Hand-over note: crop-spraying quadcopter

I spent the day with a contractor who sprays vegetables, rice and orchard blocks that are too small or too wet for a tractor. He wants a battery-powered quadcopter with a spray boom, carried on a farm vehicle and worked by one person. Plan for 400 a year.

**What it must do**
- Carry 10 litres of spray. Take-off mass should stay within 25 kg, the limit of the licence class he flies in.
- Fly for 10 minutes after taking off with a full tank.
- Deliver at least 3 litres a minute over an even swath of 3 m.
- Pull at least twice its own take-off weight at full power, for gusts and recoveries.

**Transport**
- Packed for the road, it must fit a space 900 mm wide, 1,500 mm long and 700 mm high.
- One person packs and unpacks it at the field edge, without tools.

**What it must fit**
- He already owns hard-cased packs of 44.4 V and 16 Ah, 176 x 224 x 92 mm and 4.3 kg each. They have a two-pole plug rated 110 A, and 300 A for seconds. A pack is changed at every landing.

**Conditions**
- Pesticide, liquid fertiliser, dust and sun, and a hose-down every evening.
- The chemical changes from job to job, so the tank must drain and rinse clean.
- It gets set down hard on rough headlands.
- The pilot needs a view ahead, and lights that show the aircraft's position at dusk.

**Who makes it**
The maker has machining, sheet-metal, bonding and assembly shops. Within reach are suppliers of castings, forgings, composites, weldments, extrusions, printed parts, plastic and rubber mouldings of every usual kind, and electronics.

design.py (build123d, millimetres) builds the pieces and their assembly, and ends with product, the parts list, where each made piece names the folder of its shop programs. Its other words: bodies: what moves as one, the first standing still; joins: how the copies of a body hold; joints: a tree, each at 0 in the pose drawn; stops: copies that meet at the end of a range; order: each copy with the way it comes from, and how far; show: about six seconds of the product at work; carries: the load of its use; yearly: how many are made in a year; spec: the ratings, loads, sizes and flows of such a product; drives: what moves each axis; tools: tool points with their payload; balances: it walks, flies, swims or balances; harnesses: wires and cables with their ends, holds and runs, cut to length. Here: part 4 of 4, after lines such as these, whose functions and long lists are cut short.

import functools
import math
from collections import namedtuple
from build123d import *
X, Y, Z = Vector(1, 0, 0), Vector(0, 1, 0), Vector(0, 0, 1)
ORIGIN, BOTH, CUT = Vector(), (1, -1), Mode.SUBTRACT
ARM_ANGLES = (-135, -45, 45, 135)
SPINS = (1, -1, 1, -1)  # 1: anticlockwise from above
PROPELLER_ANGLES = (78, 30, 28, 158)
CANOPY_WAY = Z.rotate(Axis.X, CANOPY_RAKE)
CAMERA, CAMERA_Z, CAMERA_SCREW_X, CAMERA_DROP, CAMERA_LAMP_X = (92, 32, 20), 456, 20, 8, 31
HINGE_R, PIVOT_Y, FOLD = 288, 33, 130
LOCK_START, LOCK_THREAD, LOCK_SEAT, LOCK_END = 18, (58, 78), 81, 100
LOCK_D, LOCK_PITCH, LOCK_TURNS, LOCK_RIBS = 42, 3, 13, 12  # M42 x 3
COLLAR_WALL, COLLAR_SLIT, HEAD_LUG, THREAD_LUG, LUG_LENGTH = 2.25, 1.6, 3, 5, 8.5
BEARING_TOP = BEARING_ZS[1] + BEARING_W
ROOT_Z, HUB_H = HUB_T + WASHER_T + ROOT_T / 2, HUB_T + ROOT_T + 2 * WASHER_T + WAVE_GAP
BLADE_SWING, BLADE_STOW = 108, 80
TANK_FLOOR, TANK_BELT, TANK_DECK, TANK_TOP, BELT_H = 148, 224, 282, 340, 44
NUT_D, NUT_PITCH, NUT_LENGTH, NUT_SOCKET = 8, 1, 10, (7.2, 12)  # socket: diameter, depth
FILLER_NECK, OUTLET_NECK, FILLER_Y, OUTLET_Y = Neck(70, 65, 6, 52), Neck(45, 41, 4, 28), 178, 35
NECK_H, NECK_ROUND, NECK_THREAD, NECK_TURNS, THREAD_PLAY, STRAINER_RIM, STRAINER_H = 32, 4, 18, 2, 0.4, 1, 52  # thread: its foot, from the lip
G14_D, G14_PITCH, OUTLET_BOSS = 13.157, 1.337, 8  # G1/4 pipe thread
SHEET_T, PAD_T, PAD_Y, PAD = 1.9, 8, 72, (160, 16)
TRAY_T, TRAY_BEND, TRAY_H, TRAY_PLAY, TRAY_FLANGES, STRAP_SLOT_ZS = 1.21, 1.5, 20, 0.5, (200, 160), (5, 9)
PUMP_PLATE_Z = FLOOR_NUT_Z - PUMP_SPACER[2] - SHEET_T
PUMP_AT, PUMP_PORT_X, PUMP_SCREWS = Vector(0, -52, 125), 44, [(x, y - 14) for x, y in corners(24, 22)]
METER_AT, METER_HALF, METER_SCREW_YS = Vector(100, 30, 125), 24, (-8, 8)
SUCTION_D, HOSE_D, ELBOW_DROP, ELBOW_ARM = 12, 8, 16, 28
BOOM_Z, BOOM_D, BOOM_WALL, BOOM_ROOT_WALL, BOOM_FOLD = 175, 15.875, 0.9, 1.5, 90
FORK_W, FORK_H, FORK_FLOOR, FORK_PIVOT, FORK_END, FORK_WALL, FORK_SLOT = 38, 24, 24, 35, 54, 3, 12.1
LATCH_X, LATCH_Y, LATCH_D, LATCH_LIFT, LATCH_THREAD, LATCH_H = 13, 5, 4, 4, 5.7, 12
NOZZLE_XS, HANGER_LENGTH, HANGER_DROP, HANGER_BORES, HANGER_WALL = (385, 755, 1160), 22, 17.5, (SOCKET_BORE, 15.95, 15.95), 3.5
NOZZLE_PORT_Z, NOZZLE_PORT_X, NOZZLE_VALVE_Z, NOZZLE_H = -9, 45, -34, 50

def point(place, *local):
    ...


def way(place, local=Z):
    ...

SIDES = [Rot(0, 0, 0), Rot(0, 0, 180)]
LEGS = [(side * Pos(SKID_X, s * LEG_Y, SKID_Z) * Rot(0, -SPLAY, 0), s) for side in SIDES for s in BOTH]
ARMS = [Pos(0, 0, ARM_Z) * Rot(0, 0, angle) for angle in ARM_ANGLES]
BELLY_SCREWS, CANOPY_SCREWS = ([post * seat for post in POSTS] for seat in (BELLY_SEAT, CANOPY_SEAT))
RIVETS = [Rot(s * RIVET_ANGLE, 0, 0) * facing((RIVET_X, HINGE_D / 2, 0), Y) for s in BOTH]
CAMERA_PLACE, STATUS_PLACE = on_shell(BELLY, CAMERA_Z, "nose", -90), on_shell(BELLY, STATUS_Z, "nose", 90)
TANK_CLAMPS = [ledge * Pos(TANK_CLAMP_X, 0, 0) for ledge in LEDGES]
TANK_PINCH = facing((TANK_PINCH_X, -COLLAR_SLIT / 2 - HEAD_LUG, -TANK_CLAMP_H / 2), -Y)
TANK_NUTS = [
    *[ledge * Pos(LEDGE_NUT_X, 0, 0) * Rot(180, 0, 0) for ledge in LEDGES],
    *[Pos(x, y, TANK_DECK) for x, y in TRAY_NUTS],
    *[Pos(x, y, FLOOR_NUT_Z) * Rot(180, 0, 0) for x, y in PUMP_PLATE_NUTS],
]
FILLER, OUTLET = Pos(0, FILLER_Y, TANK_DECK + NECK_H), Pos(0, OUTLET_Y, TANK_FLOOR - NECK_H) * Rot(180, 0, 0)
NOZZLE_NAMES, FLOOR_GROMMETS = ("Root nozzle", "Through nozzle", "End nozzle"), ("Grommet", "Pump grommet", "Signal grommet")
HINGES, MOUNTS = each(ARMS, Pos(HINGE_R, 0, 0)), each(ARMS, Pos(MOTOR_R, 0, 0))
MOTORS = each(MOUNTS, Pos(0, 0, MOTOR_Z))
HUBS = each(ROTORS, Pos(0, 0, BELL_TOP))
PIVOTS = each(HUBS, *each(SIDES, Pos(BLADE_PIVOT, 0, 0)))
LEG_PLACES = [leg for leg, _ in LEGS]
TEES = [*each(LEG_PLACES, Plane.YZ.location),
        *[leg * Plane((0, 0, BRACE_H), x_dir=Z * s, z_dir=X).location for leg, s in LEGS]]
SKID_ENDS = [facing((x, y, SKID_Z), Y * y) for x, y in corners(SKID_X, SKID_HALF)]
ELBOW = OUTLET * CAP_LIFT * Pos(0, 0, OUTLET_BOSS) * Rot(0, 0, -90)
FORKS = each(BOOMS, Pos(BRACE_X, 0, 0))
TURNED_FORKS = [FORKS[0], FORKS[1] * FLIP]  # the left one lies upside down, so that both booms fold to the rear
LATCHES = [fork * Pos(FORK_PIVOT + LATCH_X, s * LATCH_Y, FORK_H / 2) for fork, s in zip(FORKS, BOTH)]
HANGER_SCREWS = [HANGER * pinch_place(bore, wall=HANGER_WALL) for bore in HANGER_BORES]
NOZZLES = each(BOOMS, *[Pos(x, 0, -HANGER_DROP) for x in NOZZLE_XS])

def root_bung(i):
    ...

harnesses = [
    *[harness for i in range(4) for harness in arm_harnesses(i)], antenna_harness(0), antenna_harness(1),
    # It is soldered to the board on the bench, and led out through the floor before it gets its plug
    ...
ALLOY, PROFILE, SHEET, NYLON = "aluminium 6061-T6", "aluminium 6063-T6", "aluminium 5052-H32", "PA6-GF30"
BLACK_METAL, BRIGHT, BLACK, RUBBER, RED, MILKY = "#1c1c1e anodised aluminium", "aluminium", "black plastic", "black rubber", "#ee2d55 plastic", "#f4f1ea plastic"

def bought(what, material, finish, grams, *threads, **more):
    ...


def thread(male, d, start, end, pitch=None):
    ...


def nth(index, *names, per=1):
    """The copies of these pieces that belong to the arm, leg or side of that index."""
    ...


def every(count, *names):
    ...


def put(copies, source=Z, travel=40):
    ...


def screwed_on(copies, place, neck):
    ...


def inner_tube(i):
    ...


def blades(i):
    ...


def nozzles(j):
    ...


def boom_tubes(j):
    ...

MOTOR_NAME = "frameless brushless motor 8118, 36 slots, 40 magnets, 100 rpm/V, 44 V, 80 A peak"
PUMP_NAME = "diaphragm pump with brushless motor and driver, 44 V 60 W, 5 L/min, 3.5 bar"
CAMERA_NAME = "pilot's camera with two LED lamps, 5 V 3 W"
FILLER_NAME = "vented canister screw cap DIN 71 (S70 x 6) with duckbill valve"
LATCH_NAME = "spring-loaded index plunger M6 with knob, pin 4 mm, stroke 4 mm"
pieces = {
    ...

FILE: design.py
    "Power grommet": bought("top-hat rubber grommet 20 x 10", "silicone", RUBBER, 0.7),
    "Tip grommet": bought("top-hat rubber grommet 9 x 8", "silicone", RUBBER, 0.3),
    "Sensor grommet": bought("top-hat sealing grommet 8 x 12 x 4.5", "rubber FKM", RUBBER, 1),
    "Pivot spring washer": bought("disc spring washer 15 x 5.2 x 0.7, 1.1 high", "stainless spring steel 301", "stainless steel", 0.9),
    "Boom spring washer": bought("conical spring washer DIN 6796, 6 mm", "stainless spring steel 301", "stainless steel", 1.4),
    "Stator": bought(MOTOR_NAME, "copper", "copper", 255),
    "Magnet ring": bought(MOTOR_NAME, "steel C45", "black paint", 150),
    "Motor driver": bought("potted field-oriented motor controller, 12S 44 V, 80 A peak, with 12 V lamp output", "FR4", BLACK, 58),
    "Flight controller": bought("spraying flight controller with inertial sensors and barometer, 5 V 2 W", ALLOY, "dark grey paint", 56),
    "Power module": bought("power module, 44 V to 5 V 3 A, with voltage sensing", ALLOY, "dark grey paint", 38),
    "Receiver": bought("2.4 GHz control and video receiver with built-in aerials, 5 V 2 W", "ABS", "grey plastic", 24),
    "Camera": bought(CAMERA_NAME, "ABS", BLACK, 50, *[thread(False, 3, (s * CAMERA_SCREW_X, 0, 0), (s * CAMERA_SCREW_X, 0, 8)) for s in BOTH]),
    "Camera lamp": bought(CAMERA_NAME, "PC", "white plastic", 2),
    "Status lamp": bought("status LED lamp with I2C driver, sealed safety button and USB-C port, 5 V 0.5 W", "PC", "white plastic", 9),
    "Antenna": bought("satellite receiver with compass, 55 mm, 5 V 0.4 W", "ASA", "light grey plastic", 36),
    "Battery": bought("hard-cased lithium battery pack 12S 44.4 V 16 Ah, with protection, fuse and thermistor", "ABS", "#2a2a2d plastic", 4300),
    "Battery plug": bought("two-pole anti-spark battery plug with 8 mm contacts, 110 A, 300 A peak", "PA6", "yellow plastic", 32),
    "Battery strap": bought("hook-and-loop webbing strap 25 x 650 with buckle", "fabric", "black fabric", 16, flexible=True),
    "Tank nut": bought("self-tapping threaded insert M5, outside M8 x 1, 10 long", "stainless steel 303", "stainless steel", 2.2,
                       thread(False, 5, ORIGIN, Z * -NUT_LENGTH), thread(True, NUT_D, ORIGIN, Z * -NUT_LENGTH, -NUT_PITCH)),
    "Boom pin": bought("slotted spring pin ISO 8752, 3 x 20", "stainless spring steel 301", "stainless steel", 0.7),
    "Reducer pin": bought("slotted spring pin ISO 8752, 3 x 24", "stainless spring steel 301", "stainless steel", 0.8),
    "Pump plate spacer": bought("round spacer 5.3 x 9 x 10", ALLOY, BLACK_METAL, 1.3),
    "Filler cap": bought(FILLER_NAME, "PP", BLACK, 29),
    "Vent valve": bought(FILLER_NAME, "silicone", RUBBER, 1),
    "Outlet cap": bought("canister screw cap DIN 45 (S45 x 4) with G1/4 port", "PP", "white plastic", 18, thread(False, G14_D, Z * OUTLET_BOSS, ORIGIN, G14_PITCH)),
    "Strainer": bought("push-in basket strainer, 28 mm, 50 mesh", "PP", "blue plastic", 4),
    "Filler strainer": bought("push-in basket strainer, 52 mm, 30 mesh", "PP", "blue plastic", 8),
    "Level sensor": bought("push-in optical liquid level sensor with barbed stem, 5 V", "PPSU", BLACK, 6),
    "Outlet elbow": bought("push-in elbow fitting G1/4 to 12 mm hose", "acetal (POM)", BLACK, 22, thread(True, G14_D, ORIGIN, Z * (0.5 - OUTLET_BOSS), G14_PITCH)),
    "Hose tee": bought("push-in tee fitting for 8 mm hose", "acetal (POM)", BLACK, 12),
    "Flow meter": bought("turbine flow meter 0.2 to 6 L/min, 5 V", "acetal (POM)", BLACK, 36,
                         *[thread(False, 3, (0, y, PUMP_PLATE_Z - METER_AT.Z), (0, y, PUMP_PLATE_Z - METER_AT.Z - 8)) for y in METER_SCREW_YS]),
    "Pump": bought(PUMP_NAME, NYLON, BLACK, 290, *[thread(False, 4, (x, y, PUMP_PLATE_Z - PUMP_AT.Z), (x, y, PUMP_PLATE_Z - PUMP_AT.Z - 8)) for x, y in PUMP_SCREWS]),
    "Pump rotor": bought(PUMP_NAME, "stainless steel 420", "steel", 80),
    **{name: bought(f"spray nozzle body with clamp and captive nut for {bore:.0f} mm tube, drip valve and {ports} for 8 mm hose", "acetal (POM)", BLACK, grams,
                    thread(False, 3, point(place, 0, 0, -HEAD_LUG - COLLAR_SLIT), point(place, 0, 0, -HEAD_LUG - COLLAR_SLIT - THREAD_LUG)),
                    thread(True, 16, Z * (8 - NOZZLE_H), Z * -NOZZLE_H, 1.5))
       for name, bore, place, ports, grams in zip(NOZZLE_NAMES, HANGER_BORES, HANGER_SCREWS, ("two ports", "two ports", "one port"), (46, 46, 42))},
    "Latch body": bought(LATCH_NAME, "stainless steel 303", "stainless steel", 5, thread(True, 6, ORIGIN, Z * -LATCH_THREAD)),
    "Latch pin": bought(LATCH_NAME, "stainless steel 303", BLACK, 3),
    "Nozzle tip": bought("flat fan spray tip 110-015 in its screw cap, 0.6 L/min at 3 bar", "acetal (POM)", "dark green plastic", 4, thread(False, 16, Z * 7, ORIGIN, 1.5)),
}

bodies = {"frame": ["Lower plate-1"], "pump shaft": ["Pump rotor-1"], "filler cap": ["Filler cap-1", "Vent valve-1"]}
joints = [
    {"name": "pump", "type": "hinge", "on": "frame", "moves": "pump shaft", "at": PUMP_AT - Y * 40, "axis": Y},
    {"name": "filler", "type": "screw", "on": "frame", "moves": "filler cap", "at": FILLER.position, "axis": Z, "pitch": FILLER_NECK.pitch, "range": [0, 360 * (NECK_TURNS + 1)], "comes_out": True},
]
drives = [{"joint": "pump", "by": ["Pump-1", "Pump rotor-1"], "rated": 0.15, "peak": 0.4, "speed": 18000}]
stops = []
RIM_GASKETS = [*every(2, "Side gasket"), "Nose gasket-1", "Tail gasket-1"]
joins = [
    *[[strap, held, "tie"] for strap in every(2, "Battery strap") for held in ("Battery-1", "Battery tray-1")],  # buckled, and opened for each charge
    *[[copy, "Tank-1", "press"] for copy in every(1, "Strainer", "Filler strainer", "Sensor grommet")], ["Level sensor-1", "Sensor grommet-1", "press"],
    ["Battery plug-1", "Battery-1", "press"],  # held by its sprung contacts, and pulled by hand
    # Self-adhesive foam and tape
    *[[gasket, "Lower shell-1", "glue"] for gasket in RIM_GASKETS],
    *[[copy, "Battery tray-1", "glue"] for copy in every(2, "Battery pad")],
    ["Damper-1", "Deck-1", "glue"], ["Flight controller-1", "Damper-1", "glue"], ["Status lamp-1", "Lower shell-1", "glue"],
    *[[tape, held, "glue"] for tape, unit in zip(every(2, "Module tape"), ("Power module-1", "Receiver-1")) for held in (unit, "Lower plate-1")],
]


def parked(i):
    """The turn that sets a propeller's hub square to its arm."""
    return (ARM_ANGLES[i] + 90 - PROPELLER_ANGLES[i] + 180) % 360 - 180


def stowed(i):
    """Both blades laid back along the arm."""
    return {f"blade {2 * i + 1}": BLADE_STOW, f"blade {2 * i + 2}": -BLADE_STOW}


for i, n in enumerate(range(1, 5)):
    bodies[f"arm {n}"] = [*nth(i, "Outer hinge", "Outer tube", "Motor mount", "Lamp board", "Lamp lens", "Driver case", "Motor driver", "Motor base", "Stator", "Bearing spacer"),
                          *nth(i, "Lead grommet", "Power grommet", "Tip grommet", "Thermal pad", "Mount key screw", "Hinge bung"),
                          *nth(i, "Mount screw", "Bearing outer ring", "Hinge rivet", per=2), *nth(i, "Case screw", "Motor screw", per=4)]
    bodies[f"sleeve {n}"] = nth(i, "Lock sleeve", "Sleeve ring")
    bodies[f"rotor {n}"] = [*nth(i, "Motor shaft", "Shaft spacer", "Motor bell", "Magnet ring", "Shaft washer", "Shaft screw", "Propeller hub", "Hub strap"),
                            *nth(i, "Bearing inner ring", "Blade bolt", "Blade bush", "Blade spring", "Blade lock washer", per=2), *nth(i, "Hub screw", "Blade washer", per=4)]
    # The sleeve runs off its thread after six turns, and slides the rest of the way along the tube
    joints += [
        {"name": f"fold {n}", "type": "hinge", "on": "frame", "moves": f"arm {n}", "at": point(HINGES[i], 0, PIVOT_Y, 0), "axis": Z, "range": [0, FOLD],
         "holds_by": nth(i, "Inner hinge", "Outer hinge"),
         "after": {f"lock {n}": 360 * LOCK_TURNS, f"rotor {n}": parked(i), f"rotor {n % 4 + 1}": parked(n % 4), **stowed(i)}},
        {"name": f"lock {n}", "type": "screw", "on": f"arm {n}", "moves": f"sleeve {n}", "at": point(HINGES[i], sum(LOCK_THREAD) / 2, 0, 0), "axis": way(ARMS[i], X),
         "pitch": LOCK_PITCH, "range": [0, 360 * LOCK_TURNS], "comes_out": True, "holds_by": nth(i, "Sleeve ring", "Outer tube")},
        {"name": f"rotor {n}", "type": "hinge", "on": f"arm {n}", "moves": f"rotor {n}", "at": point(MOTORS[i], 0, 0, BEARING_TOP / 2), "axis": Z},
    ]
    for k, copy in enumerate(blades(i), 2 * i + 1):
        bodies[f"blade {k}"] = [copy]
        joints.append({"name": f"blade {k}", "type": "hinge", "on": f"rotor {n}", "moves": f"blade {k}", "at": point(PIVOTS[k - 1], 0, 0, ROOT_Z), "axis": Z,
                       "range": [-BLADE_SWING, BLADE_SWING], "holds_by": [f"Blade washer-{2 * k}", copy]})
    # 0.095 N m an ampere: 28 A without end, 73 A for seconds; 4,440 rpm unloaded
    drives.append({"joint": f"rotor {n}", "by": nth(i, "Stator", "Magnet ring"), "rated": 2.6, "peak": 7, "speed": 26640})
    stops += [{"joint": f"{joint} {n}", "at": angle, "between": nth(i, name, "Inner hinge")}
              for joint, angle, name in (("fold", 0, "Outer tube"), ("fold", FOLD, "Outer hinge"), ("lock", 0, "Lock sleeve"))]
    skid = f"Skid-{1 if SKID_ENDS[i].position.X > 0 else 2}"
    joins += [
        [f"Arm clamp-{n}", inner_tube(i), "clamp"], [f"Inner hinge-{n}", inner_tube(i), "glue"], [root_bung(i), inner_tube(i), "press"],
        *[[rivet, held, "crimp"] for rivet in nth(i, "Hinge rivet", per=2) for held in nth(i, "Outer hinge", "Outer tube")],
        *[[*nth(i, a, b), how] for a, b, how in (
            ("Outer hinge", "Outer tube", "glue"), ("Motor mount", "Outer tube", "clamp"), ("Lamp lens", "Motor mount", "glue"),
            ("Lamp board", "Lamp lens", "glue"), ("Hinge bung", "Outer tube", "press"),
            ("Stator", "Motor base", "glue"), ("Magnet ring", "Motor bell", "glue"), ("Motor shaft", "Motor bell", "press"), ("Tank clamp", "Leg", "clamp"))],
        # The bearings are push fits, drawn size on size and clamped along the axis
        *[[ring, f"Motor base-{n}", "press"] for ring in nth(i, "Bearing outer ring", per=2)],
        *[[ring, f"Motor shaft-{n}", "press"] for ring in nth(i, "Bearing inner ring", per=2)],
        *[[half, held, "clamp"] for tee, held in ((i, f"Leg-{n}"), (i + 4, f"Leg brace-{i // 2 + 1}")) for half in nth(tee, "Tee half", per=2)],
        [f"Skid sleeve-{n}", skid, "press"], [f"Skid plug-{n}", skid, "press"],
    ]

for j, n in enumerate((1, 2)):
    root, middle, tip = boom_tubes(j)
    bodies[f"boom {n}"] = [*nth(j, "Boom tang", "Boom reducer", "Boom coupler", "Boom plug", "Reducer pin"), root, middle, tip, *nozzles(j),
                           *nth(j, "Hanger screw", "Nozzle tip", "Boom pin", per=3)]
    bodies[f"latch {n}"] = nth(j, "Latch pin")
    joints += [
        {"name": f"latch {n}", "type": "slide", "on": "frame", "moves": f"latch {n}", "at": LATCHES[j].position, "axis": Z, "range": [0, LATCH_LIFT],
         "holds_by": nth(j, "Latch body", "Latch pin")},
        {"name": f"boom {n}", "type": "hinge", "on": "frame", "moves": f"boom {n}", "at": point(FORKS[j], FORK_PIVOT, 0, 0), "axis": Z * BOTH[j],
         "range": [0, BOOM_FOLD], "holds_by": nth(j, "Latch pin", "Boom tang"), "after": {f"latch {n}": LATCH_LIFT}},
    ]
    stops += [{"joint": f"boom {n}", "at": angle, "between": nth(j, "Boom tang", "Boom fork")} for angle in (0, BOOM_FOLD)]
    joins += [
        [f"Mast clamp-{n}", inner_tube(j + 2), "clamp"], [*nth(j, "Antenna", "Mast"), "glue"], [*nth(j, "Boom fork", "Leg brace"), "clamp"],
        [f"Boom tang-{n}", root, "glue"], [middle, root, "glue"], [f"Boom reducer-{n}", root, "glue"], [f"Boom reducer-{n}", middle, "glue"],
        [f"Boom coupler-{n}", middle, "glue"], [f"Boom coupler-{n}", tip, "glue"], [f"Boom plug-{n}", tip, "press"],
        *[[pin, held, "press"] for pin, held in zip(nth(j, "Boom pin", per=3), nth(j, "Boom tang", "Boom coupler", "Boom coupler"))],
        [*nth(j, "Reducer pin", "Boom reducer"), "press"],
        *[[copy, held, "clamp"] for copy, held in zip(nozzles(j), boom_tubes(j))],
    ]


def arm_steps(i):
    """Rotor, drive and arm are built on the bench, then pushed into the body."""
    n, out, left = i + 1, way(ARMS[i], X), way(ARMS[i], Y)
    mast = [put(nth(i - 2, "Mast clamp"), -out, 130), put(nth(i - 2, "Mast clamp screw"), -left), put(nth(i - 2, "Mast")), put(nth(i - 2, "Antenna"))]
    return [
        {"group": f"bell {n}", "steps": [put(nth(i, "Motor bell")), put(nth(i, "Motor shaft"), Z, 50), put(nth(i, "Magnet ring"), -Z)]},
        {"group": f"drive {n}", "steps": [
            put(nth(i, "Motor base")), put(nth(2 * i + 1, "Bearing outer ring", "Bearing inner ring"), -Z), put(nth(i, "Bearing spacer", "Shaft spacer"), -Z),
            put(nth(2 * i, "Bearing outer ring", "Bearing inner ring"), -Z), put(nth(i, "Stator")), put(f"@bell {n}"),
            put(nth(i, "Shaft washer"), -Z), put(nth(i, "Shaft screw"), -Z), put(nth(i, "Driver case"), -Z),
            put(nth(i, "Motor screw", per=4), -Z), put(nth(i, "Lead grommet"), -Z), put(nth(i, "Motor driver"), -Z)]},
        {"group": f"outer arm {n}", "steps": [
            put(nth(i, "Outer hinge")), put(nth(i, "Outer tube"), out, 80),
            *[put(copy, way(HINGES[i] * place), 20) for copy, place in zip(nth(i, "Hinge rivet", per=2), RIVETS)], put(nth(i, "Hinge bung"), -out)]},
        {"group": f"sleeve {n}", "steps": [put(nth(i, "Lock sleeve")), put(nth(i, "Sleeve ring"), out)]},
        {"group": f"whole arm {n}", "steps": [
            put(inner_tube(i)), put(nth(i, "Inner hinge"), out, 60), put(nth(2 * i, "Hinge screw", per=2)), put(nth(2 * i + 1, "Hinge screw", per=2), -Z),
            put(f"@outer arm {n}", out, 60), put(nth(2 * i, "Pivot spring washer")), put(nth(i, "Pivot bolt"), Z, 50),
            put(nth(2 * i + 1, "Pivot spring washer"), -Z), put(nth(i, "Pivot nut"), -Z), put(f"@sleeve {n}", out, 400),
            put(nth(i, "Motor mount"), out, 100), put(nth(i, "Mount key screw")), put(nth(i, "Mount screw", per=2), -left),
            put(nth(i, "Power grommet", "Tip grommet")), put(nth(i, "Lamp board"), out), put(nth(i, "Lamp lens"), out),
            put(nth(i, "Thermal pad")), put(f"@drive {n}"), put(nth(i, "Case screw", per=4), -Z, 60), *(mast if i > 1 else []), put(root_bung(i), -out)]},
        put(f"@whole arm {n}", out, 100),
    ]


def tee_steps(k):
    out = way(TEES[k])
    return [put(nth(2 * k, "Tee half"), out), put(nth(2 * k + 1, "Tee half"), -out),
            put(nth(k, "Tee bolt", "Tee screw", per=2), out), put(nth(k, "Tee nut", per=4), -out, 20)]


def leg_steps(i):
    down, aside = -way(LEG_PLACES[i]), way(LEG_PLACES[i], Y * LEGS[i][1])
    return [put(nth(i, "Leg"), down), put(nth(i, "Leg bolt"), aside), put(nth(i, "Leg nut"), -aside, 20),
            put(nth(i, "Tank clamp"), down, 280), put(nth(i, "Tank clamp screw"), way(TANK_CLAMPS[i] * TANK_PINCH), 20)]


def side_steps(j):
    out, back = way(SIDES[j], X), way(SIDES[j], Y)
    root, middle, tip = boom_tubes(j)
    return [
        put(nth(j, "Skid"), -Z), *tee_steps(2 * j), *tee_steps(2 * j + 1),
        {"group": f"brace {j + 1}", "steps": [
            put(nth(j, "Leg brace")), put(nth(j, "Boom fork"), Y, 80), put(nth(j, "Fork bolt", per=2)),
            put(nth(j, "Fork screw"), way(TURNED_FORKS[j])), put(nth(j, "Fork nut", per=2), -Z)]},
        put(f"@brace {j + 1}", out), *tee_steps(2 * j + 4), *tee_steps(2 * j + 5),
        {"group": f"spray bar {j + 1}", "steps": [
            put(nth(j, "Boom tang")),
            *[put(copy, out, 400) for copy in (root, nozzles(j)[0], *nth(j, "Boom reducer"), middle, nozzles(j)[1], *nth(j, "Boom coupler"), tip, nozzles(j)[2], *nth(j, "Boom plug"))],
            put([*nth(j, "Boom pin", per=3), *nth(j, "Reducer pin")], back), put(nth(j, "Hanger screw", per=3), back), put(nth(j, "Nozzle tip", per=3), -Z)]},
        put(f"@spray bar {j + 1}", out), put(nth(j, "Latch body", "Latch pin")), put(nth(j, "Boom bolt")), put(nth(j, "Boom spring washer"), -Z), put(nth(j, "Boom nut"), -Z),
    ]


order = [
    put("Lower plate-1"), put(every(4, "Arm clamp")), put(every(16, "Clamp foot screw"), -Z), put(every(4, "Shell post")), put(every(4, "Post screw"), -Z),
    put(every(1, *FLOOR_GROMMETS)), put(every(4, "Board screw"), -Z), put(every(4, "Board spacer")),
    {"group": "board", "steps": [put("Distribution board-1")]}, put("@board", Z, 80),
    put(every(4, "Deck standoff")), put("Deck-1"), put(every(4, "Deck screw")), put("Damper-1"), put("Flight controller-1"),
    put(every(2, "Module tape")), put(["Power module-1", "Receiver-1"]),
    {"group": "belly", "steps": [
        put("Lower shell-1"), put(["Camera-1", *every(2, "Camera lamp")], way(CAMERA_PLACE)), put(every(2, "Camera screw"), -way(CAMERA_PLACE)),
        put("Status lamp-1", way(STATUS_PLACE)), put(RIM_GASKETS)]},
    put("@belly", -Z, 70), *[put(nth(j, "Lower shell screw", per=2), way(BELLY_SCREWS[2 * j])) for j in (0, 1)],
    put(every(4, "Leg socket"), -Z), put(every(8, "Socket screw"), Z, 80),
    put(every(4, "Arm seal"), Z, 60), *[step for i in range(4) for step in arm_steps(i)],
    put("Upper plate-1"), put(every(4, "Arm key screw")), put(every(8, "Clamp top screw", "Clamp pinch screw")),
    {"group": "pump set", "steps": [
        put("Pump plate-1"), put(["Pump-1", "Pump rotor-1"], -Z), put(every(4, "Pump screw")), put("Flow meter-1", -Z), put(every(2, "Meter screw")),
        put("Pillar-1", -Z), put("Pillar screw-1"), put("Hose tee-1", -Z), put("Pillar screw-2", -Z)]},
    {"group": "tray", "steps": [put("Battery tray-1"), put(every(2, "Battery pad")), {"put": every(2, "Battery strap"), "in_place": "threaded"}]},
    {"group": "tank", "steps": [
        put("Tank-1"), *[put(nth(k, "Tank nut"), way(place)) for k, place in enumerate(TANK_NUTS)], put("Sensor grommet-1", -Z), put("Level sensor-1", -Z),
        put("Strainer-1", -Z, 60), put("Outlet gasket-1", -Z), screwed_on(["Outlet cap-1"], OUTLET, OUTLET_NECK), put("Outlet elbow-1", -Z),
        put("Filler strainer-1", Z, 60), put("Filler gasket-1"), screwed_on(["Filler cap-1", "Vent valve-1"], FILLER, FILLER_NECK),
        put("@tray"), put(every(4, "Tray screw")), put(every(4, "Pump plate spacer"), -Z), put("@pump set", -Z), put(every(4, "Pump plate screw"), -Z, 70)]},
    *leg_steps(0), *leg_steps(1), put("@tank", -X, 60), put(nth(0, "Tank screw", per=2), -Z),
    *leg_steps(2), *leg_steps(3), put(nth(1, "Tank screw", per=2), -Z), *side_steps(0), *side_steps(1),
    *[put(nth(i, name), way(SKID_ENDS[i]), 170) for i in range(4) for name in ("Skid sleeve", "Skid plug")],
    put("Canopy-1", CANOPY_WAY, 130), *[put(nth(j, "Canopy screw", per=2), way(CANOPY_SCREWS[2 * j])) for j in (0, 1)],
    put(every(4, "Propeller hub")), put(every(8, "Blade bush")),
    put(every(16, "Blade washer")[::2]), put([copy for i in range(4) for copy in blades(i)]), put(every(16, "Blade washer")[1::2]),
    put(every(8, "Blade spring")), put(every(4, "Hub strap")), put(every(16, "Hub screw")), put(every(8, "Blade lock washer")), put(every(8, "Blade bolt")),
    {"put": ["Battery-1"], "path": [Z * (TRAY_H - PAD_T), Y * -320]}, put("Battery plug-1", -Y),
]

SPRAYING = {**{f"rotor {i + 1}": parked(i) + 2880 * spin for i, spin in enumerate(SPINS)}, "pump": 2880}
show = [
    {"light": True, "seconds": 0.3},
    {"move": SPRAYING, "seconds": 3.2, "steady": True},
    {"move": {**{name: angle for i in range(4) for name, angle in stowed(i).items()}, **{f"lock {n}": 360 * LOCK_TURNS for n in range(1, 5)},
              "latch 1": LATCH_LIFT, "latch 2": LATCH_LIFT}, "seconds": 1.2},
    {"move": {**{f"fold {n}": FOLD for n in range(1, 5)}, "boom 1": BOOM_FOLD, "boom 2": BOOM_FOLD}, "seconds": 1.8},
    {"move": {"latch 1": 0, "latch 2": 0}, "seconds": 0.2},
]

product = {
    "name": "Ten-litre spraying quadcopter with boom", "yearly": 400,
    "pieces": pieces, "bodies": bodies, "joins": joins, "joints": joints, "stops": stops, "drives": drives, "order": order, "show": show, "harnesses": harnesses,
    "tools": [{"on": "Tank-1", "at": [0, 30, TANK_BELT], "payload_kg": 10}],
    "carries": [{"on": ["Tank-1"], "newtons": 100}],
    "balances": True,
    "spec": {
        "grams": 15000,
        "volts": 44.4, "watts": 3250, "run_hours": 0.17,
        "flows": [
            {"of": "water", "in": point(FILLER, 0, 0, -NECK_H / 2), "out": point(ELBOW, ELBOW_ARM - 2, 0, ELBOW_DROP), "bore": 3},
            {"of": "water", "bar": 3, "in": point(NOZZLES[2], 2 - NOZZLE_PORT_X, 0, NOZZLE_PORT_Z), "out": point(NOZZLES[2], 0, 0, -NOZZLE_H - 9), "bore": 1},
        ],
        "loads": [{"on": f"Propeller hub-{i + 1}", "newtons": 147, "way": Z, "at": HUBS[i].position} for i in range(4)],
    },
}
